Hi, our survey crews inspect pipelines and power lines, and renting aircraft costs too much. I want our own electric fixed-wing drone that takes off and lands straight up, about 60 a year for our crews and two partner operators. It carries up to 7 kg in the belly, looking down. With a 2 kg camera it stays up 3.33 hours at about 87 km/h. Camera heads are up to 100 x 100 mm and 120 mm tall, hang on four M4 screws on a 75 mm square, and take 12 V at 2 A and data through an M12 plug.

It works at -30 to +45 °C, in light rain, off grass and gravel. Design for 3.5 g in flight, 120 km/h in a descent, hard landings at 3.5 g with some drift, and the odd touchdown tail first at 1 m/s. The crew must be able to stop all motors by hand or by radio, but one broken wire in that stop circuit must not stop them in the air. It travels in a van, so no piece over 2 m. Two people rig it with hand tools, and any wing must fit any fuselage. Rigged, it must pass a 4 m shelter opening. I'd like it under 30 kg at take-off with full payload, because the paperwork gets heavier above that.

Aim for €18,000 of parts and labour each, and no more than €20,000 of airframe tooling in total. We have a general workshop for metal, wood, plastics, printing and electronics, and the usual suppliers of composites, castings, mouldings, springs, motors and aircraft hardware.

## Design

**What the flight asks for**

I size the structure for 31.4 kg at take-off, which is 308 N. The finished aircraft comes to 31.6 kg; I leave that 0.6% out of the load sums below. Four rotors then carry 77 N each in hover, and I want 135 N from each at full power: 4 x 135 / 308 = 1.75 times the weight.

At 3.5 g the wings lift 1,078 N. A landing at 3.5 g puts 270 N on each of four legs. For drift I add half of that, 135 N, backwards at the foot, or a quarter, 67 N, sideways.

**Why nothing tilts**

Hover takes about 110 A at 44.4 V, or 4.9 kW. The usable 2,460 Wh would last half an hour, so the wing must do the cruising.

Tilting two lift rotors would save the cruise motor, its propeller and its controller, about 0.5 kg. It would add two joints that each carry 135 N, with actuators whose failure drops the aircraft. Four fixed lift rotors and a separate pusher win. The pusher at the tail leaves the nose free for the camera and for the battery's way out.

The rotors lean 5° inward. Per newton of lift that gives 460 x sin 5° = 40 N mm of yaw. Each rotor turns so that its drag torque, about 29 N mm, adds to it.

**Energy and wing**

Two 12-cell packs of 33 Ah hold 2 x 33 x 44.4 = 2,930 Wh. Using 84% over 3.33 h allows a mean draw of 740 W. Two minutes of hover and 40 W of electronics leave about 650 W for the pusher. At about 65% from pack to air, that is 17.5 N of drag at 24.2 m/s, so at 26.6 kg with the camera the aircraft must reach a lift-to-drag ratio near 15 with its lift rotors parked.

The span is 3,625 mm and the area about 0.93 m². At 87 km/h and full weight the lift coefficient is 308 / (0.5 x 1.225 x 24.2² x 0.93) = 0.92. That flies, without much room to go slower.

The packs weigh 9.4 kg and sit 240 mm ahead of the rotors' middle, to balance the tail and pusher. The payload hangs almost under the middle, so changing it hardly moves the balance.

**Skins without laminating moulds**

Carbon and glass shells would be lighter. They need large moulds for wings, fuselage and tail, and hours of hand work on each aircraft. The tooling limit rules them out at 60 a year.

- Fuselage and stabiliser are ABS sheet, 1.5 and 0.8 mm, formed over simple tools. Upper and lower halves meet at a middle seam.
- The wing skins are 1.2 mm birch plywood, each one sheet bent from root to tip. ABS here would grow 1,563 x 80e-6 x 25 = 3 mm between 20 and 45 °C and wrinkle. Root and tip sections are alike enough for a flat sheet to wrap them.
- Frames, ribs and stringers are laser-cut plywood that locates by tabs and notches.
- Motor pods, pylons, fin and fairings are printed in PA12. At 240 pods a year, with undercuts inside, a mould does not pay.

**A wing that comes off**

Bending runs through bought carbon tubes on one axis. With an elliptical spread and no relief from wing weight, half the lift, 539 N, acts 0.77 m out: 415 N m. The 30 x 2 joiner has a section modulus of 1,155 mm³, so it sees 360 MPa. Where the 24 x 1 outer spar leaves its sleeve, 135 N m remain, or about 340 MPa. Both want a proof load.

The joiner cannot hold twist. Two pins 148 mm apart do, and a set screw in each pin's groove locks the wing. Slotted blocks leave fore-and-aft position to the joiner alone. Blocks and wing sleeves are glued on one master jig, and pins and centre sleeve between gauge ribs cast from it, so that wings interchange.

One rotor at full lift with its partner idle twists the wing by 135 x 0.46 = 62 N m. A hard landing that drifts backward on both legs of a boom twists it by 2 x 135 x 0.34 = 92 N m. The skins' grain lies at 45° and the ribs stand about 80 mm apart out to the boom. Skins of 1 mm would first buckle at an estimated 77 N m, too little for that landing. At 1.2 mm I estimate 77 x 1.2² = 111 N m, still to be tested, for about 0.2 kg more.

**Booms, motors and legs**

Each boom is a 60 x 0.8 aluminium tube, wide enough to take the power plug and leads. Full lift bends it by 135 x 0.36 = 49 N m at the pylon's end, or 22 MPa. Two M6 screws through metal sleeves hold it to the wing.

A lift motor needs 77 x 0.029 = 2.2 N m in hover against 3 lasting, and 3.9 at full lift against 4.4 for seconds. Drive is direct, on two ball bearings. The mount passes lift through four M4 screws, 34 N each.

The leg is a 14 x 1 tube in 7075-T6. It leans 5° with its rotor, so drift and the upward load together put 137 N across it. At the pod's lower edge that gives 137 x 270 / 124 = 298 MPa. 6061-T6 would yield. The pod reaches an estimated 36 MPa against 42 across its printed layers, to be tested; PA12 weakens towards 45 °C, so the leg's socket needs thicker walls.

**A tail that lands first**

The fin hangs below the tail and carries a steel leaf that keeps rudder and pusher off the ground. A fin on top would need a separate skid post. The price is that the aircraft must land nearly level: beyond 15 / 690, or 1.2° nose up, even a hard landing hits the skid first. Longer legs or a shallower fin must cure that.

The 20 x 2 leaf gives 90 x 128³ / (3 x 193,000 x 13.3) = 24.5 mm under 90 N, at 864 MPa, which suits hard 301 stainless. It stores 1.2 J by the time it meets a stop, after 26 mm.

**Control surfaces**

At 120 km/h the air pressure is 680 Pa. With a hinge coefficient of 0.2, the elevator is the worst at 0.48 N m and an aileron needs 0.33. The servos give 1 N m lasting and 2.3 peak, through equal 22 mm arms.

**Power, stop and leads**

Packs feed the power board through 125 A fuses. Beyond it the lift motors have neither fuse nor switch, since one that opened would drop the aircraft. Keyed floating plugs at wing root and boom connect as the joints close. Phase leads keep a loop, so a controller can be unplugged outside its pod.

A latch shorts all five throttle lines when either the arming switch or the radio relay says stop. It needs one line opened and another closed together, so a single broken wire stops no motor in the air. On shared lines it could disable both stops, so switch and relay each have their own three-core lead and plug at the latch. A break leaves the other working, though one in the relay's lead costs the radio stop for the rest of that flight. A resistor across each stop contact lets the board tell an open contact from a broken line, and the autopilot refuses a take-off while any line is broken.

**Building and servicing**

Frames go into the lower shell, harnesses follow, and then the upper shell closes. All but the two outermost wing ribs are threaded onto the spars before skinning. Booms, pusher and stabiliser are screwed on, then the propellers. Only then are the packs plugged in and the nose closed. With the nose off, the battery tray slides out and the power board can be reached. The autopilot, regulator board and radio come out through the belly.

**Check against the brief**

- 7 kg payload: at 3.5 g it puts 240 N on the plate, 60 N a damper; to be proof-loaded. Camera room: met, 140 mm deep. Screws, 12 V, 2 A and M12: met.
- 3.33 h at 87 km/h: to be tested; it rests on the lift-to-drag ratio of 15. The round legs alone drag 4 x 0.014 x 0.25 x 1.1 x 359 = 5.5 of the 17.5 N, so a full drag sum comes first, and they probably need fairings.
- 30 kg: missed. The budget was 22.9 kg empty; the pieces and cables come to about 24.6, so 31.6 with payload. Plywood, ABS and aluminium cost this. I see no cheap cure, so a question to the buyer: accept the heavier paperwork, or keep to 5 kg of payload, 24.6 + 5 = 29.6 kg?
- 4 m opening: met, 3,625 mm. Pieces under 2 m: met; fuselage 1.73, wing 1.69.
- Two-person rigging and interchangeable wings: to be tested.
- 3.5 g in flight and 120 km/h: to be tested. Servo torque is met.
- Hard landing: the leg tubes hold, 298 MPa against a yield near 500. Backward drift twists the wing by 92 N m, against an estimated 111 at which its skins first buckle, so the twist is to be tested. One foot landing before its partner gives 270 x 0.46 = 124 N m, which calls for stiffer skins or softer feet. At 1.2 mm the skins are also harder to bend than at 1 mm. Still to be tested is a trial bend round the tip's nose, whose radius is only 1.1 x 0.165² x 199 = 6 mm.
- Tail first at 1 m/s: to be tested; the leaf suits about 2.4 kg of effective tail mass, and the aircraft's own has yet to be worked out. It won't survive a crash.
- -30 to +45 °C, light rain, grass and gravel: to be tested. The skid hangs only 15 mm above level ground. The packs have warming mats; the motors are open. The stabiliser's ABS skins grow 1,140 x 80e-6 x 25 = 2.3 mm along a plywood web and would wrinkle too; they should become plywood, with a spruce nose, which is too tight to bend.
- Stop by hand or radio: latch to be bench-tested. The arming switch sits in the belly among the rotors, out of safe reach while they turn; it must move outboard, perhaps to a wing tip. Controllers stay live until the packs are unplugged. Propellers therefore go on before the packs are plugged in, and nobody may touch one until the nose is off and both packs are unplugged.
- Unit cost and tooling: not costed; a priced parts list and tooling quotes are due before release. Formed sheet, laser-cut plywood, untooled printing and bought tubes serve it.

Other weak spots: the legs' own bending lies near 80 Hz, close to the front rotors' 79 turns a second in hover, so the legs need a stiffer tube, and a ground vibration test comes first. The fin's size needs a flight test. The board guard's small screws hold in only 4 mm of plywood.

design.py (build123d, millimetres) builds the pieces and their assembly, and ends with product, the parts list, where each made piece names the folder of its shop programs. Its other words: bodies: what moves as one, the first standing still; joins: how the copies of a body hold; joints: a tree, each at 0 in the pose drawn; loops: pins that close a linkage; cables: drawn only; order: each copy with the way it comes from, and how far; show: about six seconds of the product at work; carries: the load of its use; yearly: how many are made in a year; spec: the ratings, loads, sizes and flows of such a product; drives: what moves each axis; tools: tool points with their payload; balances: it walks, flies, swims or balances. Part 1 of 4:

FILE: design.py
"""An electric fixed-wing drone with four lift rotors and a pusher. +x is the left wing, +y the tail."""
import math
from functools import cache

from build123d import *


# ---- Materials and fits
SHELL, SKIN = 1.5, 0.8
WING_SKIN = 1.2
PLY, THIN_PLY, THICK_PLY = 4, 3, 6
GLUE, PLAY, BOND = 0.15, 0.2, 0.2  # bond line; tab in slot; bond line where a sintered piece meets a drawn tube
SEAM = GLUE / 2  # each side of a parting
SIDES = (1, -1)  # left, right

# ---- Fuselage; heights from its axis
AXIS_Z = 340
NOSE_Y, RING_Y, WIDEST_Y, CONE_Y, TAIL_Y = -512, -294, -186, 952, 1164
HALF_WIDTHS = (123, 123, 122, 119, 114, 103, 89, 71, 58, 52, 49, 47, 45)  # evenly spaced from WIDEST_Y to TAIL_Y
CROWN, FULLNESS, DRAFT = 105, 2.5, 2
BELLY = 135
RING_GAP = 0.3
BAY_Y0, BAY_Y1, REAR_FRAME_Y, KEEL_END_Y = -96, 186, 560, 932  # inner faces of the bay's frames
SIDE_X, SIDE_H, SIDE_TAB_Z, TAB = 94, 90, 24, 20  # side plates and their tabs
DECK_Z, DECK_TAB_X, DECK_TAB_YS, STRINGER_X, STRINGER_TAB = -22, 50, (-74, 50, 150), 100, 8
REAR_TAB_X, KEEL_TAB_X = 58, 20
HATCH_W, HATCH_Y0, HATCH_Y1, CLEAT_Z, CLEAT_H, CLEAT_W, CLEAT_PEG_X = 144, -90, 180, -108, 10, 24, 25
HATCH_SCREWS = [(x, y) for y in (BAY_Y0 + 17, BAY_Y1 - 17) for x in (-30, 30)]
HATCH_GAP, HATCH_WALL, HATCH_KNEE, HATCH_FLOOR = 0.6, 1.4, -136, -188  # the hatch is a tub round the payload, and the fuselage rests on it without its wings
HATCH_ROWS = [(-156, 142, -86, 164, 16), (-176, 138, -79, 132, 32), (HATCH_FLOOR, 128, -69, 96, 48)]  # z, width, front, rear, corner radius
WINDOW_D, WINDOW_T, WINDOW_BORE, WINDOW_PCD, WINDOW_Z = 118, 2, 96, 108, HATCH_FLOOR + 7
PANEL_W, PANEL_L, PANEL_T, PANEL_Y, PANEL_Z = 76, 140, 1.5, 272, -104  # service panel in a well in the belly
PANEL_SCREWS, PANEL_BOSS_H = [(x, PANEL_Y + y) for x in (-31, 31) for y in (-63, 63)], 10
RANGEFINDER_Y, SWITCH_AT, AERIAL_AT = 226, (-14, 262), (14, 262)
NOSE_SCREWS, NOSE_DOWELS = [(-50, -97), (50, -97)], [(-97, 24), (97, 24)]
NOSE_DOWEL_L, NOSE_BUSH_D, NOSE_BUSH_L, NOSE_SPACER_L, NOSE_KEEL_W = 32, 8, 20, 65, 9
SEAT_D, SEAT_T, SEAT_SPIGOT, SEAT_RECESS, SEAT_BORE = 20, 3, 11, 9, 4.3  # the nose screws' seats spread their pull over the ring
INLET_Y, INLET_L, INLET_W = -380, 50, 11  # cooling inlets that also admit the nose screws
BAFFLE_ROWS, BAFFLE_T, NOSE_DRAIN = ((-352, -84), (-372, -84), (-412, -70)), 1.5, (-360, 8, 12)  # y and z of the roof over the inlets; the drain's y, width and length
CAMERA_Y, CAMERA_Z, CAMERA_DIP = -478, -57, 30
PITOT_Y, PITOT_Z = -280, -104
CAMERA_AT, CAMERA_PLUG_D, CAMERA_PLUG_L, CAMERA_LEAD, PITOT_LEAD = (99, -36), 10, 9, (94, -52), (0, -89)  # holes in the frames
TAIL_LEADS, GROMMET_D = {"power": (-34, 24), "signals": (34, 24)}, 14  # through the rear frame
ANTENNA_Y, ANTENNA_D, ANTENNA_HOLE = 378, 18, 22
MAST_H, RADIO_Y, BEACON_AT, RECEIVER_AT, STOP_RECEIVER_AT = 70, 238, (-19, 298), (17, 298), (-6, 332)

# ---- Battery and avionics
# The packs balance the aircraft within 10 of the middle of its rotors, at 38% of the mean chord; its neutral point lies near 60%.
PACK_W, PACK_L, PACK_H, PACK_Y, PACK_Z = 78, 245, 132, -240, -78  # PACK_Z is the tray's floor; the packs lie on their straps
GRIP_L, GRIP_D, GRIP_REACH, STRAP_W, STRAP_T, STRAP_SLOT_X = 96, 10, 36, 25, 2, 17
PACK_ROOM, BUFFER_L, BUFFER_H, BUFFER_T, BUFFER_YS = 4.5, 30, 14, 6, (-230, -182)  # foam buffers fill the room round the packs, which vary by 2 and swell
RAIL_X, RAIL_H, RAIL_TAB, RAIL_TAB_Z, TRAY_TAPER = 38, 20, 10, -89, (8, 12)  # taper of the tray's tabs: a side, long
TRAY_T, TRAY_W, TRAY_LIP, TRAY_TAB_X, TRAY_TAB, TRAY_FLANGE_W, TRAY_FLANGE_Z, TRAY_STOP_X, TRAY_STOP_W = 1.5, 168, 20, 40, 40, 64, -104, 54, 32
TRAY_FRONT, TRAY_REAR, STOP_REACH = RING_Y + 6, BAY_Y0 - 24, PACK_L / 2 + PACK_ROOM - TRAY_T
TRAY_STOPS = [(-TRAY_STOP_X, -1), (TRAY_STOP_X, -1), (0, 1)]  # x, and the end of the packs that it stands at
TRAY_SCREWS, STRAP_YS, TRAY_WINDOW_YS = [(-22, -96), (22, -96)], (-262, -150), (-242, -164)
PORT_W, PORT_H, PORT_Z = 172, 147, -9.5  # the battery's way through the nose ring; in the front frame its sill is level with the rails
MAIN_PLUG_X, MAIN_PLUG_Z, MAIN_PLUG_W, MAIN_PLUG_H, MAIN_KEY_R, MAIN_CORNER_R, MAIN_CONTACT_X = 22, 77, 28, 14, 7, 2.5, 7  # both lie key up, with plus toward +x
PACK_LEAD_X, FUSE_Z, FUSE_W, FUSE_L, FUSE_H, FUSE_LEAD = 24, 14, 20, 52, 24, 19  # the packs are alike: plus and its fuse on the +x side of the handle
BOARD_T, STANDOFF, TERMINAL_H = 1.6, 10, 7
POWER_W, POWER_H, POWER_Z = 132, 70, 24  # it faces the battery's way: every lug, plug, fuse and screw is reached through the nose, and it comes out there
POWER_HOLES = [(x, y) for x in (-61, 61) for y in (-30, 30)]
POWER_PADS = {"left pack": ((7.5, 28), (23.5, 28)), "right pack": ((-7.5, 28), (-23.5, 28)), "left wing": ((57, 6), (57, 20)), "right wing": ((-57, 6), (-57, 20)), "tail": ((-57, -6), (-57, -20))}  # plus, minus
POWER_AUX, POWER_SENSE, POWER_STOP, RADIO_STOP, THROTTLES_IN, THROTTLES_OUT = (42, 29), (-24, -30), (4, -30), (12, -30), (38, -30), (38, -10)
BOARD_FRAME_Y, BOARD_BAR_H, BOARD_TAB, BOARD_TAB_X, BOARD_TAB_Z = -68, 18, 10, 25, 34  # the front face of the power board's frame; its bar and tabs
GUARD_W, GUARD_H, GUARD_T, GUARD_SCREWS = 166, 80, 2, [(x, y) for x in (-78, 78) for y in (-24, 24)]
REGULATOR_W, REGULATOR_L, REGULATOR_Y = 132, 62, 146
REGULATOR_HOLES = [(x, y) for x in (-62, 62) for y in (-27, 27)]
REGULATOR_IN, REGULATOR_OUTS = (0, 25), [(x, -25) for x in (-48, -24, 0, 24, 48)]  # aileron servos, tail servos, autopilot, radio and pitot, payload
AVIONICS_Z, AVIONICS_Y0, AVIONICS_TAB_YS, AUTOPILOT_Y, PAD = 10, 64, (90, 160), 88, 4  # the units hang under their tray, with their sockets toward the hatch
AUTOPILOT_PADS = [(x, AUTOPILOT_Y + y) for x in (-32, 32) for y in (-13, 13)]
PAYLOAD_Y, PAYLOAD_T, DAMPER_H, DAMPER_STUD, DAMPER_SOCKET = -5, 2, 15, 6, 5
DAMPERS = [(x, PAYLOAD_Y + y) for x in (-62, 62) for y in (-55, 55)]
PAYLOAD_NUTS, PAYLOAD_SOCKET_D, PAYLOAD_SOCKET_Z, LEADS_Z = [(x, y) for x in (-37.5, 37.5) for y in (-37.5, 37.5)], 12, -58, -33  # payload face: four M4 on a 75 square
RADIO_SCREWS, RADIO_EAR, SMA = [(-26, 0), (26, 0)], 2, 6.35  # SMA plugs and sockets have a 1/4-36 thread

# ---- Wing; heights from its chord plane. A section is (nose, chord, thickness, camber, end of the skin, rise and half height there).
WING_Z, ROOT_X, TIP_X, TRAILING_Y, HINGE_Y = 334, 137, 1700, 169, 114  # the tips are pieces of their own
HINGE_GAP, HINGE_RISE, HINGE_HALF, EDGE_HALF = 1, 4, 8, 0.8
SURFACE_CHORD, SKIN_END = TRAILING_Y - HINGE_Y, HINGE_Y - HINGE_GAP
ROOT_FOIL = (-155, 324, 0.16, 0.02, SKIN_END, HINGE_RISE, HINGE_HALF)  # thickness and camber
TIP_FOIL = (-30, 199, 0.165, 0.025, SKIN_END, HINGE_RISE, HINGE_HALF)  # so like the root that a flat sheet wraps each side
TIP_ROWS = [(1700.3, 0, 0, -30, 169, 1), (1727, 0, 0, -28, 169, 1), (1754, 0, 2, -26, 169, 0.96), (1780, 3, 14, -19, 170, 0.86), (1799, 10, 32, 0, 172, 0.68), (1809, 20, 52, 52, 176, 0.46),
            (1810, 29, 66, 114, 180, 0.28), (1810, 37, 76, 166, 184, 0.16)]  # B-spline points: x, z, roll, nose, tail, share of the thickness
FILLET_ROWS = [(136.6, 0), (131, 0.8), (126, 3.2), (120, 8), (112, 14)]  # x, growth of the root section
AILERON_X, AILERON_L, AILERON_HINGES, END_GAP = 1219, 798, (-330, -110, 110, 330), 1.5
DROOP = math.degrees(math.atan(HINGE_RISE / (TRAILING_Y - SKIN_END)))
STRIP_X, WEB_T = 122, 8
SPAR_Y, SPAR_Z = -5, AXIS_Z - WING_Z  # joiner, sleeves and outer spars are carbon tubes on one axis
JOINER_D, JOINER_WALL, JOINER_L, SLEEVE_D, SLEEVE_WALL, SLEEVE_LEAD_IN, SLEEVE_END = 30, 2, 1000, 33, 1.45, 0.7, 680  # a matched set with 0.1 of play
OUTER_D, OUTER_WALL, OUTER_X0, OUTER_X1, BUSH_L = 24, 1, JOINER_L / 2 + 0.5, 1423.5, 25  # two bushes splice each into its sleeve, and its end stops the joiner
PIN_D, PIN_SHANK, PIN_HEAD, PIN_HEAD_H, PIN_PLAY, PIN_REACH, PIN_YS = 8, 10, 14, 2, 0.1, 24, (-84, 64)  # two grooved pins a wing take its twist and lock it
LOCK_X, LOCK_NECK, LOCK_GROOVE, LOCK_L, LOCK_W, LOCK_H, LOCK_DROP = 152, 5.5, 5.2, 22, 14, 16, 10
LOCK_SLOT_W, LOCK_SLOT_H = 9.3, 8.1  # the joiner alone sets the wing fore and aft, and the set screws take up the play in height
PLUG_W, PLUG_L, PLUG_KEY_R, PLUG_CORNER_R, PLUG_WALL, PLUG_FLOAT, PLUG_DEPTH, SOCKET_DEPTH, PLUG_ENGAGED = 20, 34, 9, 4, 2, 0.5, 28, 19, 16  # blind-mate power connectors
PLUG_FLANGE_W, PLUG_FLANGE_L, PLUG_FLANGE_T, PLUG_GAP, PLUG_SCREW_AT = 33, 38, 1.5, 5.1, (14, 12)  # PLUG_GAP lies between the two seats
CONTACT_D, CONTACT_Y, SIGNAL_D, SIGNAL_XS = 8, 8, 1, (-4.5, -1.5, 1.5, 4.5)  # plus lies toward the connector's own -y
DSUB_Y, DSUB_FLANGE_W, DSUB_FLANGE_L, DSUB_T, DSUB_PITCH, DSUB_GAP, DSUB_DEPTH, DSUB_BODY = 34, 12.5, 30.8, 0.8, 25, 8, 6, (10.7, 19.2)  # D-sub DE-9 to IEC 60807-3, for aileron servo and compass
PLUG_Y, LEAD_Y, LEAD_Z, MAINS_Y, MAINS_Z = -50, 47, 5, -48, 17
WING_STRINGERS = {"Front stringer": (-30, "Rib E", 1), "Middle stringer": (12, "Tip rib", 1), "Rear stringer": (56, "Tip rib", 1),
                  "Lower front stringer": (-30, "Inner boom rib", -1), "Lower rear stringer": (36, "Rib B", -1)}  # y, last rib and skin; they space the ribs and steady the skins
STRINGER_H = 8
NOSE_STRIP_W, NOSE_STRIP_Z, COMPASS_AT, COMPASS_Z, COMPASS_W, COMPASS_H = 8, 0.15, (1720, 28), -4.5, 20, 6
RIBS = {"Root rib": (137, THICK_PLY), "Inner bay rib": (220, THIN_PLY), "Rib A": (300, THIN_PLY), "Outer bay rib": (376, THIN_PLY),
        "Inner boom rib": (452, THICK_PLY), "Outer boom rib": (530, THICK_PLY), "Rib B": (692, THICK_PLY), "Rib C": (860, THIN_PLY), "Rib D": (1025, THIN_PLY),
        "Inner servo rib": (1186, THIN_PLY), "Outer servo rib": (1249, THIN_PLY), "Rib E": (1417, THIN_PLY), "Rib F": (1560, THIN_PLY), "Tip rib": (1686, THIN_PLY)}  # inboard face and thickness
BAR_L, BAR_W, BAR_H, BAR_Z, SHELF_Z, SHELF_W, BOOM_PLUG_Y = 84, 16, 10, -3, -8, 42, -41  # boom hardpoints
BOOM_PLUG_Z, PEG_X, PEG_D, PEG_L = SHELF_Z - PLUG_GAP, 9.5, 3, 20  # a peg outboard of the rear screw keeps each boom off the other wing

# ---- Booms and rotors; heights from the boom's axis
BOOM_X, BOOM_Z, BOOM_D, BOOM_WALL, BOOM_ROLL, ROTOR_Y, BOOM_SCREW_Y = 494, 285, 60, 0.8, 5, 460, 75
BOOM_DRAINS = [(0, y, -BOOM_D / 2) for y in (-305, 305)]
POD_R, POD_RIM, POD_BOWL_Z, POD_BOWL, POD_WALL, POD_NECK, POD_SPIGOT, POD_SCREW_Y = 47, 67, 41, 52, 2.2, 120, 22, 132  # the pods are pieces of their own
POD_RIM_WALL, POD_RIM_Z, POD_RIB = 1.3, 49, 5  # the wall steps back round the motor's bell, and ribs tie the columns to it
NECK_ROWS = [(0, 42, -6, 58), (20, 41, -13, 56), (40, 37.5, -21, 50), (60, 33.5, -26.5, 41), (80, 31.2, -29, 34), (100, 30.2, -29.9, 30.7), (120, 30, -30, 30)]  # y, half width, bottom, top
PYLON_L, PYLON_WALL, PYLON_SEAT, POST_D, POST_FLANGE, POST_RELIEF_D, POST_RELIEF_L = 200, 1.4, -33, 12, 1.5, 8, 40
MOTOR_Z, LIFT_MOTOR_D, CRUISE_MOTOR_D, MOTOR_H, MOTOR_PCD = 42, 87, 72, 41, 40
HUB_PCD, HUB_D, HUB_H, PILOT_D, CAP_T = 20, 29, 11, 10, 3
MOUNT_D, MOUNT_T, MOUNT_BOSS_D, MOUNT_BOSS_H, MOUNT_PCD, MOUNT_ANGLES = 84, 5, 18, 5, 68, (-35, 35, 145, 215)
MOUNT_WINDOW_D, MOUNT_WINDOW_R, MOUNT_WINDOWS = 18, 28, (0, 90, 180, 270)
MOUNT_LIMITER, TAIL_LIMITER = (4.3, 6, 9, 0.8, 5.5), (5.3, 7, 11, 1, 12)  # bore, outside, flange and its height, length: the screws clamp metal only
FRONT_PROP, REAR_PROP, PUSHER_PROP = (660, 216, 54), (610, 254, 50), (559, 356, 42)  # diameter, pitch and widest chord: 26 x 8.5, 24 x 10 and 22 x 14 inch
BLADE_ROWS = [(0.03, 0.42, 0.4, 0), (0.1, 0.42, 0.36, 0), (0.17, 0.52, 0.24, 0.03), (0.26, 0.84, 0.14, 0.1), (0.36, 1, 0.11, 0.14), (0.5, 0.92, 0.1, 0.11), (0.64, 0.78, 0.09, 0.07), (0.78, 0.62, 0.09, 0.03), (0.9, 0.46, 0.09, 0), (0.97, 0.32, 0.1, 0), (1, 0.14, 0.16, 0.02)]  # radius, chord, thickness, sweep
# Each rotor turns so that its drag torque (29 a newton of lift) and its inward lean (40) yaw the aircraft the same way
ROTORS = {"left front": (22, 1), "left rear": (29, -1), "right front": (28, -1), "right rear": (32, 1)}  # blade angle as parked, way of turning from above
LEG_D, LEG_WALL, LEG_L, LEG_COLLAR, LEG_SPIGOT, LEG_STUD, FOOT_R, FOOT_H = 14, 1, 307, 3, 25, 9, 19, 11.5
SINK_W, SINK_L, SINK_T, FIN_H, FIN_T, FIN_L, SINK_FINS = 46, 88, 2, 5, 1.5, 64, (-17.5, -11.5, -5.5, 5.5, 11.5, 17.5)
SINK_SCREWS, SINK_DRAINS, ESC_SCREWS = [(x, y) for x in (-14, 14) for y in (-39, 39)], [(0, -39), (0, 39)], [(0, -20), (0, 20)]
POD_SINK_Y, POD_SINK_Z, POD_SINK_TILT, CONE_SINK_X, CONE_SINK_Y = 75, -22, 6, -43, 1094
ESC_PAD_H, ESC_OPENING, ESC_OPENING_R, ESC_OPENING_H = 11, (38, 70), 5, 18

# ---- Tail; heights from the fuselage's axis
STAB_Z, STAB_X, ELEVATOR_Y, ELEVATOR_EDGE, ELEVATOR_HINGES, ELEVATOR_HORN_X = 77, 570, 1024, 0.6, (-360, -130, 130, 360), 57
STAB_END = ELEVATOR_Y - HINGE_GAP
STAB_ROOT_FOIL, STAB_TIP_FOIL = (926, 179, 0.13, 0, STAB_END, 0, 8.5), (953, 96, 0.13, 0, STAB_END, 0, 3.1)
STAB_TIP_ROWS = [(570.3, 953, 1049, 1), (585, 954, 1048, 0.98), (598, 955, 1046, 0.9), (606, 960, 1042, 0.62), (609, 968, 1035, 0.25)]  # x, nose, tail, share of the thickness
STAB_RIBS = {"Inner tail rib": 18, "Second tail rib": 99, "Third tail rib": 290, "Fourth tail rib": 430, "Outer tail rib": 556}
STAB_SPAR_D, STAB_SPAR_Y, STAB_SPAR_L, STAB_WEB_T = 12, 976, 600, 6
STAB_SCREW_X, STAB_SCREW_YS, STAB_BAR_W, STAB_BAR_H, STAB_PAD_D, SADDLE_Z, GUSSET_T, STAB_PYLON_Y = 60, (959, 995), 12, 8, 16, 58, 8, 989
STAB_SCREWS = [(side * STAB_SCREW_X, y) for side in SIDES for y in STAB_SCREW_YS]
FIN_Z0, FIN_Z1, RUDDER_Y, RUDDER_CHORD, RUDDER_Z, RUDDER_L, RUDDER_HINGES, FIN_WALL = -50, -290, 1100, 75, -166, 226, (-70, 70), 1  # 0.079 m2 in all, a fin volume of 0.021
FIN_ROOT_FOIL, FIN_TIP_FOIL = (790, 385, 0.075, 0, RUDDER_Y - HINGE_GAP, 0, HINGE_HALF), (900, 275, 0.09, 0, RUDDER_Y - HINGE_GAP, 0, HINGE_HALF)
FIN_WEB_YS, FIN_SPIGOT_YS, FIN_FOOT_W, FIN_FOOT_L, FIN_FOOT_T = (890, 1010), (962, 1094), 44, 164, 2
SKID_Y, SKID_Z, SKID_SLOPE, SKID_STOP, KEEL_W = 1022, -298, 11, (1085, -302), 16  # the heel of the skid's seat, and the keel's stop that it meets after 26 of travel
SKID_W, SKID_T, SKID_SEAT, SKID_L, SKID_R, SKID_BEND, SKID_TOE, SKID_HOLES = 20, 2, 42, 128, 12, 35, 10, [(0, -34), (0, -12)]  # a leaf spring: 90 N and 1.2 J at the stop
WALL_D, WALL_BORE, WALL_H, WALL_FLOOR, WALL_SCREW_Z, WALL_SCREW_ANGLES = 82, 72, 13, 4, -7, (45, 135, 225, 315)  # firewall
WALL_VENT_D, WALL_VENT_R = 12, 27

# ---- Servos and linkages
ARM, HORN_Y, HORN_T, HORN_X, HORN_SLOT, HORN_FLOOR, NOSE_HALF, NOSE_BEVEL = 22, 2, 2, 15, (7, 25), 2.5, 1, 2.8
HINGE_D, HINGE_L, HINGE_HOLES, HINGE_BLOCK = 4, 16, ((6.5, 2.5), (4.1, 17)), (20, 8, 10)  # holes: for the knuckle, for the shank
COVER_W, COVER_L, COVER_T, COVER_AHEAD, SERVO_Y, SERVO_Z = 54, 58, 1.6, 41.5, -9, 9.1
COVER_SCREWS = [(x, y) for x in (-22, 22) for y in (-25, 25)]
LUG_X, LUG_T, LUG_YS, SERVO_LEAD_AT = -13, 2.5, (-12.5, 30.5), (-30, -8.75, 5.2)
ELEVATOR_SERVO_Y, ELEVATOR_SERVO_Z, CLEVIS_L, ELEVATOR_HORN_LEAN = 1097, 10, 18, 16  # the lean sets the horn square to its sloping pushrod
HORN_PIN, ELEVATOR_HORN_PIN = (HORN_Y, -ARM), (-ARM * math.sin(math.radians(ELEVATOR_HORN_LEAN)), -ARM * math.cos(math.radians(ELEVATOR_HORN_LEAN)))
HORN_WAIST, ELEVATOR_HORN_WAIST = ((3, -9), (8, -15)), ((-1, -11), (4, -14))  # front and rear edge, clear of skin and clevis

LOW = (Align.CENTER, Align.CENTER, Align.MIN)
HIGH = (Align.CENTER, Align.CENTER, Align.MAX)
CUT = Mode.SUBTRACT


# ---------------------------------------------------------------- Outer forms
def curve(plane, points, tangents=None):
    ways = tangents and [plane.x_dir * u + plane.y_dir * v for u, v in tangents]
    return Edge.make_spline([plane.from_local_coords(p) for p in points], ways, parameters=list(range(len(points))), scale=False)


def lines(plane, *points):
    return [Edge.make_line(plane.from_local_coords(a), plane.from_local_coords(b)) for a, b in zip(points, points[1:])]


def steps(first, last, count):
    return [first + (last - first) * k / count for k in range(count + 1)]


def across(y):
    return Plane.XZ.offset(-y)


def b_spline(values, share):
    """A uniform cubic B-spline that starts and ends on its first and last value."""
    knots = (2 * values[0] - values[1], *values, 2 * values[-1] - values[-2])
    run = share * (len(values) - 1)
    k = min(int(run), len(values) - 2)
    t = run - k
    weights = ((1 - t) ** 3, 3 * t**3 - 6 * t * t + 4, -3 * t**3 + 3 * t * t + 3 * t + 1, t**3)
    return sum(w * v for w, v in zip(weights, knots[k:k + 4])) / 6


def girth(y, inset=0):
    """Half width, crown, belly and fullness of the fuselage at y: an ellipsoid ahead of WIDEST_Y, a B-spline behind."""
    widest, slimmest = HALF_WIDTHS[0], HALF_WIDTHS[-1]
    if y < WIDEST_Y:
        share = math.sqrt(1 - ((WIDEST_Y - y) / (WIDEST_Y - NOSE_Y - inset)) ** 2)
        return (widest - inset) * share, (CROWN - inset) * share, (BELLY - inset) * share, FULLNESS
    half = b_spline(HALF_WIDTHS, (y - WIDEST_Y) / (TAIL_Y - WIDEST_Y))
    share = (half - slimmest) / (widest - slimmest)
    return half - inset, slimmest + (CROWN - slimmest) * share - inset, slimmest + (BELLY - slimmest) * share - inset, 2 + (FULLNESS - 2) * share


def arch(plane, y, side, inset=0, base=0):
    """The upper (1) or lower (-1) half of the fuselage's section, leaning in from the parting by the draft."""
    half, crown, belly, n = girth(y, inset)
    high, lean, points = (crown if side > 0 else belly) - base, math.tan(math.radians(DRAFT)), []
    for turn in steps(0, math.pi, 16):
        c, s = math.cos(turn), abs(math.sin(turn))
        r = (abs(c) ** n + s**n) ** (-1 / n)
        points.append(((half - lean * high * r * s) * r * c, side * (base + high * r * s)))
    pace = high * math.pi / 16
    return curve(plane, points, [(-lean * pace, side * pace), (-lean * pace, -side * pace)])


def hoop(plane, y, inset=0):
    return Wire([arch(plane, y, side, inset) for side in SIDES])


def stations(y0, y1):
    return steps(y0, y1, max(4, round((y1 - y0) / 35)))


def nose_stations(y1, inset=0):
    reach = WIDEST_Y - NOSE_Y - inset
    return [WIDEST_Y - reach * math.cos(a) for a in steps(0.05, math.acos((WIDEST_Y - y1) / reach), 18)]


def half_body(ys, side, inset=0, base=0, skirt=0):
    """Half of the fuselage as a solid. A skirt carries it on past the parting, as on a forming tool."""
    wires = []
    for y in ys:
        top, half = arch(across(y), y, side, inset, base), girth(y, inset)[0]
        foot = half + skirt * math.tan(math.radians(2 * DRAFT))
        below = [(-foot, -side * skirt), (foot, -side * skirt)] if skirt else []
        wires.append(Wire([top, *lines(across(y), (-half, side * base), *below, (half, side * base))]))
    return Solid.make_loft(wires)


def half_shell(ys, side):
    wires = []
    for y in ys:
        outer, inner = arch(across(y), y, side, 0, SEAM), arch(across(y), y, side, SHELL, SEAM)
        wires.append(Wire([outer, Edge.make_line(outer @ 1, inner @ 1), inner, Edge.make_line(inner @ 0, outer @ 0)]))
    return Solid.make_loft(wires)


def hull(y0, y1, inset=0):
    return Solid.make_loft([hoop(across(y), y, inset) for y in stations(y0, y1)])


def foil(section, side, inset=0):
    """Points of one side of a NACA four-digit section, from the nose to the end of the skin."""
    nose, chord, thick, camber, end, rise, half = section
    last = (end - nose) / chord

    def height(u):
        swell = 5 * thick * (0.2969 * u**0.5 - 0.126 * u - 0.3516 * u**2 + 0.2843 * u**3 - 0.1036 * u**4)
        return chord * (camber * (1 - ((u - 0.4) / (0.4 if u < 0.4 else 0.6)) ** 2) + side * swell)

    def point(s):
        return Vector(nose + chord * last * s * s, height(last * s * s) + (rise + side * half - height(last)) * s**4)

    points = [(nose + inset, 0)]
    for s in steps(0, 1, 14)[1:]:
        way = (point(s + 0.001) - point(s - 0.001)).normalized()
        p = point(s) + (Vector(way.Y, -way.X) if s < 1 else Vector(0, -1 / way.X)) * side * inset
        points.append((p.X, p.Y))
    return points


def between(root, tip, share, side, inset=0):
    return [(a[0] + (b[0] - a[0]) * share, a[1] + (b[1] - a[1]) * share) for a, b in zip(foil(root, side, inset), foil(tip, side, inset))]


def wing(x, side, inset=0):
    return between(ROOT_FOIL, TIP_FOIL, (x - ROOT_X) / (TIP_X - ROOT_X), side, inset)


def stab(x, side, inset=0):
    return between(STAB_ROOT_FOIL, STAB_TIP_FOIL, abs(x) / STAB_X, side, inset)


def fin(z, side, inset=0):
    return between(FIN_ROOT_FOIL, FIN_TIP_FOIL, (z - FIN_Z0) / (FIN_Z1 - FIN_Z0), side, inset)


def height_at(points, y):
    (y0, z0), (y1, z1) = next((a, b) for a, b in zip(points, points[1:]) if b[0] >= y - 1e-6)
    return z0 + (z1 - z0) * (y - y0) / (y1 - y0)


def dense(points):
    line = curve(Plane.XY, points)
    return [(p.X, p.Y) for p in (line @ s**2 for s in steps(0, 1, 60))]


def outline(plane, upper, lower, tail=()):
    return Wire([curve(plane, upper), *lines(plane, upper[-1], *tail, lower[-1]), curve(plane, lower)])


def section_at(form, where, plane=Plane.XY, inset=0):
    return outline(plane, form(where, 1, inset), form(where, -1, inset))


def skin(form, xs, side, wall):
    """The upper or lower skin of a wing or stabiliser, ruled between the stations xs."""
    wires = []
    for x in xs:
        plane = Plane.YZ.offset(x)
        outer, inner = ([(p[0][0], side * SEAM), *p[1:]] for p in (form(x, side), form(x, side, wall)))
        wires.append(Wire([curve(plane, outer), *lines(plane, outer[-1], inner[-1]), curve(plane, inner), *lines(plane, inner[0], outer[0])]))
    return Solid.make_loft(wires, ruled=True)


def cover_seat(points, hinge_y):
    """Where a servo cover lies flush in a lower skin: its middle and slope."""
    y = hinge_y - COVER_AHEAD
    front, rear = (height_at(points, y + way * COVER_L / 2) for way in (-1, 1))
    return Pos(0, y, (front + rear) / 2) * Rot(math.degrees(math.atan((rear - front) / COVER_L)), 0, 0)


# ---------------------------------------------------------------- Features that repeat
def circles(d, points):
    with Locations(*points):
        Circle(d / 2, mode=CUT)


def windows(w, h, points, r=0):
    with Locations(*points):
        RectangleRounded(w, h, r, mode=CUT) if r else Rectangle(w, h, mode=CUT)


def tabs(w, h, points):
    with Locations(*points):
        Rectangle(w, h)


def slots(w, h, points):
    windows(w + PLAY, h + PLAY, points)


def pair(x, y):
    return [(-x, y), (x, y)]


def polar(radius, angles, z=0):
    return [(radius * math.cos(math.radians(a)), radius * math.sin(math.radians(a)), z) for a in angles]


def post(d, height, places, mode=Mode.ADD):
    """Cylinders that rise from each place, or hang from it if the height is negative."""
    with Locations(*places):
        Cylinder(d / 2, abs(height), align=LOW if height > 0 else HIGH, mode=mode)


def bore(d, depth, places):
    post(d, depth, places, CUT)


def block(w, l, height, places, mode=Mode.ADD):
    with Locations(*places):
        Box(w, l, abs(height), align=LOW if height > 0 else HIGH, mode=mode)


def facing(point, way):
    return Plane(origin=point, z_dir=way).location


def mirrored(part):
    with BuildPart() as other:
        mirror(part, Plane.YZ)
    return other.part


def turned(*profile):
    with BuildPart() as part:
        with BuildSketch(Plane.XZ):
            Polygon(*profile, align=None)
        revolve(axis=Axis.Z)
    return part.part


def keyed(w, l, key_r, corner_r, grow):
    """A connector's section. Its two corners toward +x are rounder, so it mates and seats one way only."""
    with BuildSketch() as section:
        Rectangle(w + 2 * grow, l + 2 * grow)
        fillet(section.vertices().group_by(Axis.X)[-1], key_r + grow)
        fillet(section.vertices().group_by(Axis.X)[0], corner_r + grow)
    return section.sketch


def plug_section(grow=0):
    return keyed(PLUG_W, PLUG_L, PLUG_KEY_R, PLUG_CORNER_R, grow)


def main_plug_section(grow=0):
    return Rot(0, 0, 90) * keyed(MAIN_PLUG_H, MAIN_PLUG_W, MAIN_KEY_R, MAIN_CORNER_R, grow)


def dsub_section(w, l, grow=0):
    with BuildSketch() as section:
        Trapezoid(l + 1 + 2 * grow, w + 2 * grow, 80, rotation=-90)
        fillet(section.vertices(), 2.6 + grow)
    return section.sketch


PLUG_SCREWS, SOCKET_SCREWS = ([(way * PLUG_SCREW_AT[0], way * hand * PLUG_SCREW_AT[1]) for way in SIDES] for hand in SIDES)
PLUG_PILOTS, DSUB_SCREWS, PILOT = PLUG_SCREWS + SOCKET_SCREWS, [(0, way * DSUB_PITCH / 2) for way in SIDES], 1.7
GUARD_PILOTS = [(x, POWER_Z + z) for x, z in GUARD_SCREWS]
WINDOW_SCREWS = [(x, PAYLOAD_Y + y) for x, y, _ in polar(WINDOW_PCD / 2, (45, 135, 225, 315))]
MOTOR_BOLTS, HUB_BOLTS = polar(MOTOR_PCD / 2, (45, 135, 225, 315)), polar(HUB_PCD / 2, (45, 135, 225, 315))
CAMERA = facing((0, CAMERA_Y, CAMERA_Z), (0, -math.cos(math.radians(CAMERA_DIP)), -math.sin(math.radians(CAMERA_DIP))))
WING_COVER = cover_seat(wing(AILERON_X, -1), HINGE_Y)
FIN_FRAME = Plane((0, 0, RUDDER_Z), x_dir=(0, 0, 1), z_dir=(-1, 0, 0)).location
FIN_COVER = FIN_FRAME * cover_seat(fin(RUDDER_Z, -1), RUDDER_Y)
SKID_SEAT_AT = Pos(0, SKID_Y, SKID_Z) * Rot(-SKID_SLOPE, 0, 0)
SERVO_IN_COVER = Pos(HORN_X, SERVO_Y, SERVO_Z)
ELEVATOR_SERVO = Pos(ELEVATOR_HORN_X, ELEVATOR_SERVO_Y, ELEVATOR_SERVO_Z) * Rot(180, 0, 0)
SERVO_LUGS = [facing((LUG_X, y, 0), (1, 0, 0)) for y in LUG_YS]
POD_SINK = Pos(0, POD_SINK_Y, POD_SINK_Z) * Rot(-POD_SINK_TILT, 0, 0)
CONE_SINK = Pos(CONE_SINK_X, CONE_SINK_Y, 0) * Rot(0, 90, 0) * Rot(0, 0, 180)
FIREWALL = Pos(0, TAIL_Y + 1, 0) * Rot(-90, 0, 0)
FIREWALL_SCREWS = [facing(p, (p[0], p[1], 0)) for p in polar(HALF_WIDTHS[-1] - 1, WALL_SCREW_ANGLES, WALL_SCREW_Z)]
SIDE_HOLES = {SPAR_Y: SLEEVE_D + 1, PLUG_Y: PLUG_L + 4, DSUB_Y: 12, **{y: PIN_SHANK + 2 for y in PIN_YS}}  # through both fuselage shells, on their parting


# ---------------------------------------------------------------- Fuselage
def fuselage_shell(side):
    with BuildPart() as shell:
        add(half_shell(stations(RING_Y + RING_GAP, CONE_Y - RING_GAP), side))
        for y, d in SIDE_HOLES.items():
            bore(d, 300, [facing((-150, y, 0), (1, 0, 0))])
    return shell.part


@cache
def make_upper_shell():
    with BuildPart() as shell:
        add(fuselage_shell(1))
        bore(ANTENNA_HOLE, 150, [(0, ANTENNA_Y, 0)])
    return shell.part


@cache
def make_lower_shell():
    with BuildPart() as shell:
        add(fuselage_shell(-1))
        with BuildSketch():  # hatch, sensor well and pitot mast
            with Locations((0, (HATCH_Y0 + HATCH_Y1) / 2)):
                RectangleRounded(HATCH_W, HATCH_Y1 - HATCH_Y0, 10)
            with Locations((0, PANEL_Y)):
                RectangleRounded(PANEL_W, PANEL_L, 10)
            with Locations((0, PITOT_Y)):
                Circle(6)
        extrude(amount=-150, mode=CUT)
    return shell.part


def nose_shell(side):
    with BuildPart() as shell:
        add(half_body(nose_stations(RING_Y - RING_GAP), side, base=SEAM))
        add(half_body(nose_stations(RING_Y + 3, SHELL), side, SHELL, skirt=3), mode=CUT)
    return shell.part


@cache
def make_upper_nose():
    return nose_shell(1)


@cache
def make_lower_nose():
    with BuildPart() as shell:
        add(nose_shell(-1))
        with BuildSketch():
            with Locations(*[(x, INLET_Y) for x, _ in NOSE_SCREWS]):
                SlotOverall(INLET_L, INLET_W, rotation=90)
            y, width, length = NOSE_DRAIN
            with Locations((0, y)):
                SlotOverall(length, width, rotation=90)
        extrude(amount=-150, mode=CUT)
        bore(16, 30, [CAMERA * Pos(0, 0, -15)])
    return shell.part


@cache
def make_inlet_baffle():
    rear, front = BAFFLE_ROWS[0][0], BAFFLE_ROWS[-1][0]
    with BuildPart() as baffle:  # rain strikes it and drains, while the air turns forward and up round its lip
        with BuildSketch(Plane.YZ):
            for shift, mode in ((0, Mode.ADD), (-BAFFLE_T, CUT)):
                with Locations((shift, shift)):
                    Polygon((rear, -BELLY), *BAFFLE_ROWS, (front, -BELLY), align=None, mode=mode)
        extrude(amount=HALF_WIDTHS[0], both=True)
        add(half_body(nose_stations(RING_Y, SHELL + GLUE), -1, SHELL + GLUE), mode=Mode.INTERSECT)
        bore(8, 2 * BAFFLE_T, [facing((x, rear, z), (0, -1, 0)) for x, z in NOSE_SCREWS])
    return baffle.part


def frame_outline(*ys):
    """A frame's blank: the inside of the shells at the narrower of its faces, less the bond line."""
    return Face(hoop(Plane.XY, min(ys, key=lambda y: girth(y)[0]), SHELL + GLUE))


@cache
def make_nose_ring():
    with BuildPart() as ring:
        with BuildSketch():
            add(frame_outline(RING_Y - PLY))
            windows(PORT_W, PORT_H, [(0, PORT_Z)], 8)
            windows(2 * MAIN_PLUG_X + MAIN_PLUG_W + 6, 40, [(0, MAIN_PLUG_Z - 10)], 3)
            windows(TRAY_FLANGE_W + 4, 40, [(0, TRAY_FLANGE_Z + 18)], 3)
            circles(SEAT_SPIGOT + PLAY, NOSE_SCREWS)
            circles(6.1, NOSE_DOWELS)
            circles(CAMERA_PLUG_D + PLAY, [CAMERA_AT])
        extrude(amount=PLY)
    return ring.part


SEAT_L = PLY - PLAY  # the spigot stops short of the front frame, so the flange clamps the ring


@cache
def make_screw_seat():
    r, spigot, recess, inner = SEAT_D / 2, SEAT_SPIGOT / 2, SEAT_RECESS / 2, SEAT_BORE / 2  # the recess holds the screw's retaining washer
    return turned((inner, 0), (recess, 0), (recess, -SEAT_L), (spigot, -SEAT_L), (spigot, 0), (r, 0), (r, SEAT_T), (inner, SEAT_T))


@cache
def make_nose_keel():
    half, reach = HALF_WIDTHS[0] - SHELL - GLUE, WIDEST_Y - NOSE_Y - SHELL - 0.5
    with BuildPart() as keel:  # backs the seam of the nose's halves
        with BuildSketch():
            with Locations((0, WIDEST_Y)):
                Ellipse(half, reach)
                Ellipse(half - NOSE_KEEL_W, reach - NOSE_KEEL_W, mode=CUT)
            windows(300, 600, [(0, RING_Y - PLY + 300)])
        extrude(amount=THIN_PLY)
    return keel.part


@cache
def make_front_frame():
    seat = main_plug_section(PLAY / 2)
    with BuildPart() as frame:
        with BuildSketch():
            add(frame_outline(RING_Y + 2 * RING_GAP))
            sill, lintel = PACK_Z - TRAY_T, PORT_Z + PORT_H / 2
            windows(PORT_W, lintel - sill, [(0, (lintel + sill) / 2)], 3)
            windows(TRAY_FLANGE_W + 2, 7, [(0, sill)], 2)  # the straps and the tray's flange pass here
            slots(PLY, RAIL_TAB, pair(RAIL_X, RAIL_TAB_Z))
            with Locations(*pair(MAIN_PLUG_X, MAIN_PLUG_Z)):
                add(seat, mode=CUT)
            slots(STRINGER_TAB, PLY, pair(STRINGER_X + STRINGER_TAB / 2, 0))
            circles(5.4, NOSE_SCREWS + TRAY_SCREWS)
            circles(NOSE_BUSH_D + PLAY, NOSE_DOWELS)
            circles(CAMERA_PLUG_D + PLAY, [CAMERA_AT])
        extrude(amount=PLY)
    return frame.part


def bay_slots():
    """Slots for the side plates, the deck and a hatch cleat."""
    slots(PLY, TAB, pair(SIDE_X + PLY / 2, SIDE_TAB_Z) + pair(SIDE_X + PLY / 2, -SIDE_TAB_Z))
    slots(TAB, PLY, pair(DECK_TAB_X, DECK_Z + PLY / 2))
    circles(5.2, pair(CLEAT_PEG_X, CLEAT_Z + CLEAT_H / 2))


@cache
def make_battery_frame():
    with BuildPart() as frame:
        with BuildSketch():
            add(frame_outline(BAY_Y0 - PLY, BAY_Y0))
            bay_slots()
            slots(STRINGER_TAB, PLY, pair(STRINGER_X + STRINGER_TAB / 2, 0))
            windows(TRAY_TAB + 1, 2 * TRAY_T, pair(TRAY_TAB_X, PACK_Z - 0.5))
            slots(PLY, RAIL_TAB, pair(RAIL_X, RAIL_TAB_Z))
            windows(76, 36, pair(46, -49), 10)
            windows(POWER_W + 8, POWER_H + 5, [(0, POWER_Z)], 3)  # the power board passes here
            windows(76, 40, [(0, MAIN_PLUG_Z - 13)], 8)  # the packs' leads
            circles(8, [CAMERA_LEAD, PITOT_LEAD])
            circles(PILOT, GUARD_PILOTS)
        extrude(amount=PLY)
    return frame.part


@cache
def make_board_frame():
    floor = DECK_Z + PLY
    with BuildPart() as frame:  # the leads to wings and tail pass under its bar
        with BuildSketch():
            with Locations((0, POWER_Z)):
                RectangleRounded(POWER_W + 4, POWER_H + 6, 6)
            tabs(2 * SIDE_X - PLAY, BOARD_BAR_H, [(0, (SIDE_H - BOARD_BAR_H) / 2)])
            tabs(2 * (SIDE_X + PLY), BOARD_TAB, [(0, BOARD_TAB_Z)])
            tabs(96, 10, [(0, floor + 5)])
            tabs(TAB, 2 * PLY, pair(BOARD_TAB_X, floor))
            windows(POWER_W - 32, POWER_H - 26, [(0, POWER_Z)], 10)
            circles(3.4, [(x, POWER_Z + z) for x, z in POWER_HOLES])
        extrude(amount=PLY)
    return frame.part


@cache
def make_board_guard():
    with BuildPart() as guard:  # keeps spray, hands and the packs off the power board
        with BuildSketch():
            RectangleRounded(GUARD_W, GUARD_H, 5)
            circles(2.8, GUARD_SCREWS)
        extrude(amount=GUARD_T)
    return guard.part


@cache
def make_bay_frame():
    with BuildPart() as frame:
        with BuildSketch():
            add(frame_outline(BAY_Y1, BAY_Y1 + PLY))
            bay_slots()
            slots(TAB, PLY, pair(REAR_TAB_X, 0))
            windows(144, 60, [(0, 46)], 18)
            windows(150, 14, [(0, LEADS_Z)], 6)
            windows(54, 44, pair(44, -70), 16)
            circles(PAYLOAD_SOCKET_D + PLAY, [(0, PAYLOAD_SOCKET_Z)])
        extrude(amount=PLY)
    return frame.part


@cache
def make_rear_frame():
    with BuildPart() as frame:
        with BuildSketch():
            add(frame_outline(REAR_FRAME_Y, REAR_FRAME_Y + PLY))
            slots(TAB, PLY, pair(REAR_TAB_X, 0) + pair(KEEL_TAB_X, 0))
            windows(38, 38, [(0, 28)], 14)
            circles(GROMMET_D, TAIL_LEADS.values())
            windows(84, 46, [(0, -32)], 20)
        extrude(amount=PLY)
    return frame.part


@cache
def make_side_plate():
    with BuildPart() as plate:
        with BuildSketch():
            tabs(BAY_Y1 - BAY_Y0, SIDE_H, [((BAY_Y0 + BAY_Y1) / 2, 0)])
            tabs(2 * PLY, TAB, [(y, z) for y in (BAY_Y0, BAY_Y1) for z in (-SIDE_TAB_Z, SIDE_TAB_Z)])
            slots(TAB, PLY, [(y, DECK_Z + PLY / 2) for y in DECK_TAB_YS])
            circles(SLEEVE_D + PLAY, [(SPAR_Y, 0)])
            slots(TAB, THIN_PLY, [(y, AVIONICS_Z + THIN_PLY / 2) for y in AVIONICS_TAB_YS])
            circles(PIN_SHANK + PLAY, [(y, 0) for y in PIN_YS])
            slots(PLY, BOARD_TAB, [(BOARD_FRAME_Y + PLY / 2, BOARD_TAB_Z)])
            windows(PLUG_L, 26, [(PLUG_Y, 0)], 10)
            windows(90, 16, [(128, -4), (128, 28)], 7)
            windows(26, 24, [(DSUB_Y, 0)], 10)
        extrude(amount=PLY)
    return plate.part


@cache
def make_deck():
    with BuildPart() as deck:
        with BuildSketch():
            tabs(2 * SIDE_X - PLAY, BAY_Y1 - BAY_Y0, [(0, (BAY_Y0 + BAY_Y1) / 2)])
            tabs(TAB, 2 * PLY, pair(DECK_TAB_X, BAY_Y0) + pair(DECK_TAB_X, BAY_Y1))
            tabs(2 * (SIDE_X + PLY), TAB, [(0, y) for y in DECK_TAB_YS])
            windows(HATCH_W, HATCH_Y1 - AVIONICS_Y0, [(0, (AVIONICS_Y0 + HATCH_Y1) / 2)], 6)
            slots(TAB, PLY, pair(BOARD_TAB_X, BOARD_FRAME_Y + PLY / 2))
            windows(104, 14, [(0, BAY_Y0 + 11)], 6)  # the power board's light leads go down here
            windows(100, 64, [(0, -25)], 14)
            windows(84, 30, [(0, 35)], 12)
            circles(5.4, DAMPERS)
        extrude(amount=PLY)
    return deck.part


def plan_edge(y0, y1, side):
    """The inside of the shells along their parting, which the keels and stringers back."""
    return [(side * (girth(y, SHELL + GLUE)[0] - 0.07), y) for y in stations(y0, y1)]


def keel_outline(y0, y1):
    left, right = (plan_edge(y0, y1, side) for side in SIDES)
    return Face(Wire([curve(Plane.XY, left), *lines(Plane.XY, left[-1], right[-1]), curve(Plane.XY, right), *lines(Plane.XY, right[0], left[0])]))


@cache
def make_stringer():
    edge = plan_edge(RING_Y + PLY, BAY_Y0 - PLY, 1)
    with BuildPart() as stringer:
        with BuildSketch():
            add(Face(Wire([curve(Plane.XY, edge), *lines(Plane.XY, edge[-1], (STRINGER_X, edge[-1][1]), (STRINGER_X, edge[0][1]), edge[0])])))
            tabs(STRINGER_TAB, 2 * PLY, [(STRINGER_X + STRINGER_TAB / 2, edge[k][1]) for k in (0, -1)])
        extrude(amount=PLY)
    return stringer.part


@cache
def make_radio_deck():
    with BuildPart() as deck:
        with BuildSketch():
            add(keel_outline(BAY_Y1 + PLY, REAR_FRAME_Y))
            tabs(TAB, 2 * PLY, pair(REAR_TAB_X, BAY_Y1 + PLY) + pair(REAR_TAB_X, REAR_FRAME_Y))
            windows(56, 104, pair(66, 256), 20)
            windows(52, 84, pair(56, 366), 20)
            windows(124, 122, [(0, 484)], 24)
            circles(5.4, [(x, RADIO_Y + y) for x, y in RADIO_SCREWS])
            circles(14.2, [(0, ANTENNA_Y)])
        extrude(amount=PLY)
    return deck.part


@cache
def make_tail_keel():
    with BuildPart() as keel:
        with BuildSketch():
            add(keel_outline(REAR_FRAME_Y + PLY, KEEL_END_Y))
            tabs(TAB, 2 * PLY, pair(KEEL_TAB_X, REAR_FRAME_Y + PLY))
            for y, width in ((628, 100), (744, 84), (860, 76)):
                windows(width, 104, [(0, y)], 24)
        extrude(amount=PLY)
    return keel.part

@cache
def make_hatch():
    def tub(wall):
        def level(z, width, front, rear, radius):
            with BuildSketch(Plane.XY.offset(max(z, HATCH_FLOOR + wall))) as section:
                with Locations((0, (front + rear) / 2)):
                    RectangleRounded(width - 2 * wall, rear - front - 2 * wall * (1 if z >= HATCH_KNEE else 1.6), radius - wall)
            return section.sketch.face()

        knee = level(HATCH_KNEE, HATCH_W - 2 * HATCH_GAP, HATCH_Y0 + HATCH_GAP, HATCH_Y1 - HATCH_GAP, 10 - HATCH_GAP)
        with BuildPart() as form:
            loft([knee, *(level(*row) for row in HATCH_ROWS)])
            extrude(knee, amount=CLEAT_Z - HATCH_KNEE, dir=(0, 0, 1))
        return form.part

    seats, eye = [(x, y, CLEAT_Z) for x, y in HATCH_SCREWS], [(0, PAYLOAD_Y, WINDOW_Z)]
    with BuildPart() as room:
        add(tub(HATCH_WALL))
        post(12, -80, seats, CUT)
        block(2, 12, -80, [(x, y + math.copysign(9, y), z) for x, y, z in seats], CUT)
        post(WINDOW_BORE + 3, -10, eye, CUT)
        post(6, -10, [(x, y, WINDOW_Z) for x, y in WINDOW_SCREWS], CUT)
    with BuildPart() as hatch:
        add(tub(0))
        add(room.part, mode=CUT)
        bore(4.5, -80, seats)
        bore(8.5, -80, [(x, y, z - 3) for x, y, z in seats])
        bore(WINDOW_BORE, -10, eye)
        bore(PILOT, -5.5, [(x, y, WINDOW_Z) for x, y in WINDOW_SCREWS])
    return hatch.part


@cache
def make_window():
    with BuildPart() as pane:  # it is left out for a turret or a thermal camera
        with BuildSketch():
            Circle(WINDOW_D / 2)
            circles(2.8, [(x, y - PAYLOAD_Y) for x, y in WINDOW_SCREWS])
        extrude(amount=WINDOW_T)
    return pane.part


@cache
def make_hatch_cleat():
    seats = [(x, y - BAY_Y0, 0) for x, y in HATCH_SCREWS[:2]]
    with BuildPart() as cleat:
        with BuildSketch():
            tabs(78, 4, [(0, 2)])
            with Locations(*[(x, CLEAT_W / 2) for x, _, _ in seats]):
                Rectangle(18, CLEAT_W)
        extrude(amount=CLEAT_H)
        post(5, PLY, [facing((x, 0, CLEAT_H / 2), (0, -1, 0)) for x in (-CLEAT_PEG_X, CLEAT_PEG_X)])
        bore(5, CLEAT_H, seats)
    return cleat.part


@cache
def make_sensor_well():
    seat = PANEL_Z + PANEL_T
    with BuildPart() as well:
        with BuildSketch(Plane.XY.offset(seat + 7)):
            with Locations((0, PANEL_Y)):
                RectangleRounded(PANEL_W + 10, PANEL_L + 14, 15)
                RectangleRounded(PANEL_W, PANEL_L, 10, mode=CUT)
        extrude(amount=-40)
        add(half_body(stations(PANEL_Y - 85, PANEL_Y + 85), -1, SHELL + GLUE), mode=Mode.INTERSECT)
        block(14.5, 14.5, 3, [(x + math.copysign(0.75, x), y + math.copysign(0.75, y - PANEL_Y), seat) for x, y in PANEL_SCREWS])
        post(7, PANEL_BOSS_H, [(x, y, seat) for x, y in PANEL_SCREWS])
        bore(2.4, PANEL_BOSS_H, [(x, y, seat) for x, y in PANEL_SCREWS])
    return well.part


@cache
def make_service_panel():
    with BuildPart() as panel:  # also the aerial's ground plane
        with BuildSketch():
            with Locations((0, PANEL_Y)):
                RectangleRounded(PANEL_W - 1.2, PANEL_L - 1.2, 9.4)
            circles(3.6, PANEL_SCREWS)
            circles(6.5, [SWITCH_AT, AERIAL_AT])
            windows(28, 12, [(0, RANGEFINDER_Y)], 5)
            windows(54, 6, [(0, PANEL_Y + y) for y in (14, 26, 38, 50)], 2.5)  # cooling air leaves here
        extrude(amount=PANEL_T)
    return panel.part


@cache
def make_camera_holder():
    with BuildPart() as holder:
        post(28, 40, [CAMERA * Pos(0, 0, -16)])
        add(half_body(nose_stations(RING_Y - 100, SHELL + GLUE), -1, SHELL + GLUE), mode=Mode.INTERSECT)
        bore(14.2, 50, [CAMERA * Pos(0, 0, -20)])
    return holder.part


@cache
def make_pitot_holder():
    reach = PITOT_Y - RING_Y - PLY
    with BuildPart() as holder:
        block(24, 3, -14, [(0, 1.5 - reach, 0)])
        block(14, reach, -14, [(0, -reach / 2, 0)])
        post(14, -14, [(0, 0, 0)])
        bore(8.2, -14, [(0, 0, 0)])
    return holder.part


@cache
def make_antenna_mast():
    with BuildPart() as mast:
        add(turned((5.5, -PLY), (7, -PLY), (7, 0), (16, 0), (16, 2), (9, 5), (9, MAST_H), (3.2, MAST_H), (3.2, MAST_H - 6), (7.5, MAST_H - 10), (7.5, 4), (5.5, 2)))
    return mast.part


@cache
def make_left_fairing():
    def grown(x, growth):
        sides = [[(a[0] + (b[0] - a[0]) * (1 - 0.9 * s**8) - 0.5 * s, a[1] + (b[1] - a[1]) * (1 - 0.9 * s**8)) for s, a, b in zip(steps(0, 1, 14), wing(ROOT_X, side), wing(ROOT_X, side, -growth))] for side in SIDES]
        return outline(Plane.YZ.offset(x), *sides)

    holes = {SPAR_Y: SLEEVE_D, **{y: PIN_SHANK for y in PIN_YS}}
    seat = Plane((ROOT_X - PLUG_GAP, PLUG_Y, SPAR_Z), x_dir=(0, 0, 1), z_dir=(-1, 0, 0))
    signals = seat.shift_origin(seat.origin + Vector(0, DSUB_Y - PLUG_Y, 0)).offset(DSUB_GAP - PLUG_GAP)
    with BuildPart() as fairing:
        add(Solid.make_loft([grown(*row) for row in FILLET_ROWS]))
        add(Pos(0, 0, SPAR_Z) * hull(WIDEST_Y + 1, BAY_Y1, -GLUE), mode=CUT)
        with BuildSketch(Plane.YZ.offset(100)):  # lightening
            for y, d in ((-118, 28), (90, 16)):
                with Locations((y, sum(height_at(wing(ROOT_X, side), y) for side in SIDES) / 2)):
                    Circle(d / 2)
            for y, d in holes.items():
                with Locations((y, SPAR_Z)):
                    Circle((d + PLAY) / 2)
        extrude(amount=40, mode=CUT)
        extrude(seat * plug_section(BOND), amount=30, mode=CUT)  # the socket's seat
        block(PLUG_FLANGE_W + 1, PLUG_FLANGE_L + 1, -PLUG_GAP, [seat.location], CUT)
        extrude(signals * dsub_section(*DSUB_BODY, BOND), amount=30, mode=CUT)
        block(DSUB_FLANGE_W + 1.5, DSUB_FLANGE_L + 1.5, -DSUB_GAP, [signals.location], CUT)
        bore(PILOT, 7, [seat.location * Pos(*at) for at in PLUG_PILOTS])
        bore(PILOT, 12, [signals.location * Pos(*at) for at in DSUB_SCREWS])
    return fairing.part


@cache
def make_right_fairing():
    return mirrored(make_left_fairing())


def tray_floor(width):
    """The floor, its tabs into the battery frame and its arms for the end stops."""
    tabs(width, TRAY_REAR - TRAY_FRONT, [(0, (TRAY_REAR + TRAY_FRONT) / 2)])
    half, (taper, lead) = TRAY_TAB / 2, TRAY_TAPER
    with Locations(*pair(TRAY_TAB_X, 0)):
        Polygon((-half, TRAY_REAR), (half, TRAY_REAR), (half, BAY_Y0), (half - taper, BAY_Y0 + lead), (taper - half, BAY_Y0 + lead), (-half, BAY_Y0), align=None)
    tabs(TRAY_FLANGE_W, 8, [(0, RING_Y + TRAY_T + 4)])
    tabs(TRAY_STOP_W, STOP_REACH, [(x, PACK_Y + way * STOP_REACH / 2) for x, way in TRAY_STOPS])
    windows(24, 70, [at for y in TRAY_WINDOW_YS for at in pair(59, y)], 8)
    windows(56, 68, [(0, sum(STRAP_YS) / 2)], 12)
    windows(6, STRAP_W + 6, [at for y in STRAP_YS for at in pair(STRAP_SLOT_X, y)], 2.5)  # the straps dip under the floor only between the rails


def flange(plane, edge, out, rise):
    """Section of a square bend at the floor's edge; out is 1 or -1, and a negative rise hangs down."""
    up, outer = math.copysign(1, rise), 2 * TRAY_T
    centre = TRAY_T if up > 0 else -outer
    with BuildSketch(plane) as section:
        with Locations((edge, centre + up * 40)):
            SlotCenterToCenter(80, 2 * outer, rotation=90)
            SlotCenterToCenter(80, 2 * TRAY_T, rotation=90, mode=CUT)
        windows(20, 200, [(edge - out * 10, 0)])
        windows(20, 200, [(edge, rise + up * 100)])
    return section.sketch


@cache
def make_battery_tray():
    edge = TRAY_W / 2 - 2 * TRAY_T
    with BuildPart() as tray:
        with BuildSketch(Plane.XY.offset(-TRAY_T)):
            tray_floor(2 * edge)
        extrude(amount=TRAY_T)
        for side in SIDES:
            extrude(flange(across(TRAY_REAR), side * edge, side, TRAY_LIP), amount=TRAY_REAR - TRAY_FRONT, dir=(0, -1, 0))
        for x, way in TRAY_STOPS:
            extrude(flange(Plane.YZ.offset(x), PACK_Y + way * STOP_REACH, way, TRAY_LIP), amount=TRAY_STOP_W / 2, both=True)
        extrude(flange(Plane.YZ, RING_Y + TRAY_T, -1, TRAY_FLANGE_Z - PACK_Z), amount=TRAY_FLANGE_W / 2, both=True)
        bore(4.5, 3, [facing((x, RING_Y, z - PACK_Z), (0, -1, 0)) for x, z in TRAY_SCREWS])
    return tray.part


@cache
def make_battery_buffer():
    with BuildPart() as buffer:  # closed-cell foam, drawn free: the packs squeeze it by a quarter
        with BuildSketch():
            RectangleRounded(BUFFER_L, BUFFER_H, 2)
        extrude(amount=BUFFER_T)
    return buffer.part


@cache
def make_battery_rail():
    front, rear = RING_Y + PLY, BAY_Y0 - PLY
    with BuildPart() as rail:
        with BuildSketch():
            tabs(rear - front, RAIL_H, [((front + rear) / 2, PACK_Z - TRAY_T - RAIL_H / 2)])
            tabs(2 * PLY, RAIL_TAB, [(y, RAIL_TAB_Z) for y in (front, rear)])
        extrude(amount=PLY)
    return rail.part


@cache
def make_avionics_tray():
    with BuildPart() as tray:
        with BuildSketch():
            tabs(2 * SIDE_X - PLAY, BAY_Y1 - AVIONICS_Y0 - 1, [(0, (AVIONICS_Y0 + BAY_Y1 - 1) / 2)])
            tabs(2 * (SIDE_X + PLY), TAB, [(0, y) for y in AVIONICS_TAB_YS])
            windows(104, 44, [(0, REGULATOR_Y)], 10)
            windows(40, 30, [(0, AUTOPILOT_Y)], 10)
            windows(16, 90, pair(78, 124), 7)
            circles(3.4, [(x, REGULATOR_Y + y) for x, y in REGULATOR_HOLES])
        extrude(amount=THIN_PLY)
    return tray.part


@cache
def make_damping_pad():
    with BuildPart() as pad:
        with BuildSketch():
            RectangleRounded(15, 15, 2)
        extrude(amount=PAD)
    return pad.part


@cache
def make_payload_plate():
    with BuildPart() as plate:
        with BuildSketch():
            RectangleRounded(140, 126, 8)
            circles(4.5, [(x, y - PAYLOAD_Y) for x, y in DAMPERS])
            circles(5.4, PAYLOAD_NUTS)
            circles(56, [(0, 0)])
            windows(14, 60, pair(54, 0), 6)
            windows(50, 12, [(0, -47), (0, 47)], 5)
        extrude(amount=PAYLOAD_T)
    return plate.part


def bare_board(w, l, holes):
    with BuildPart() as board:
        with BuildSketch():
            RectangleRounded(w, l, 3)
            circles(3.2, holes)
        extrude(amount=BOARD_T)
    return board.part


@cache
def make_power_board():
    return bare_board(POWER_W, POWER_H, POWER_HOLES)


@cache
def make_regulator_board():
    return bare_board(REGULATOR_W, REGULATOR_L, REGULATOR_HOLES)


# ---------------------------------------------------------------- Wing
def tube(d, wall, x0, x1):
    with BuildPart() as length:
        with BuildSketch(Plane.YZ.offset(x0)):
            Circle(d / 2)
            Circle(d / 2 - wall, mode=CUT)
        extrude(amount=x1 - x0)
    return length.part
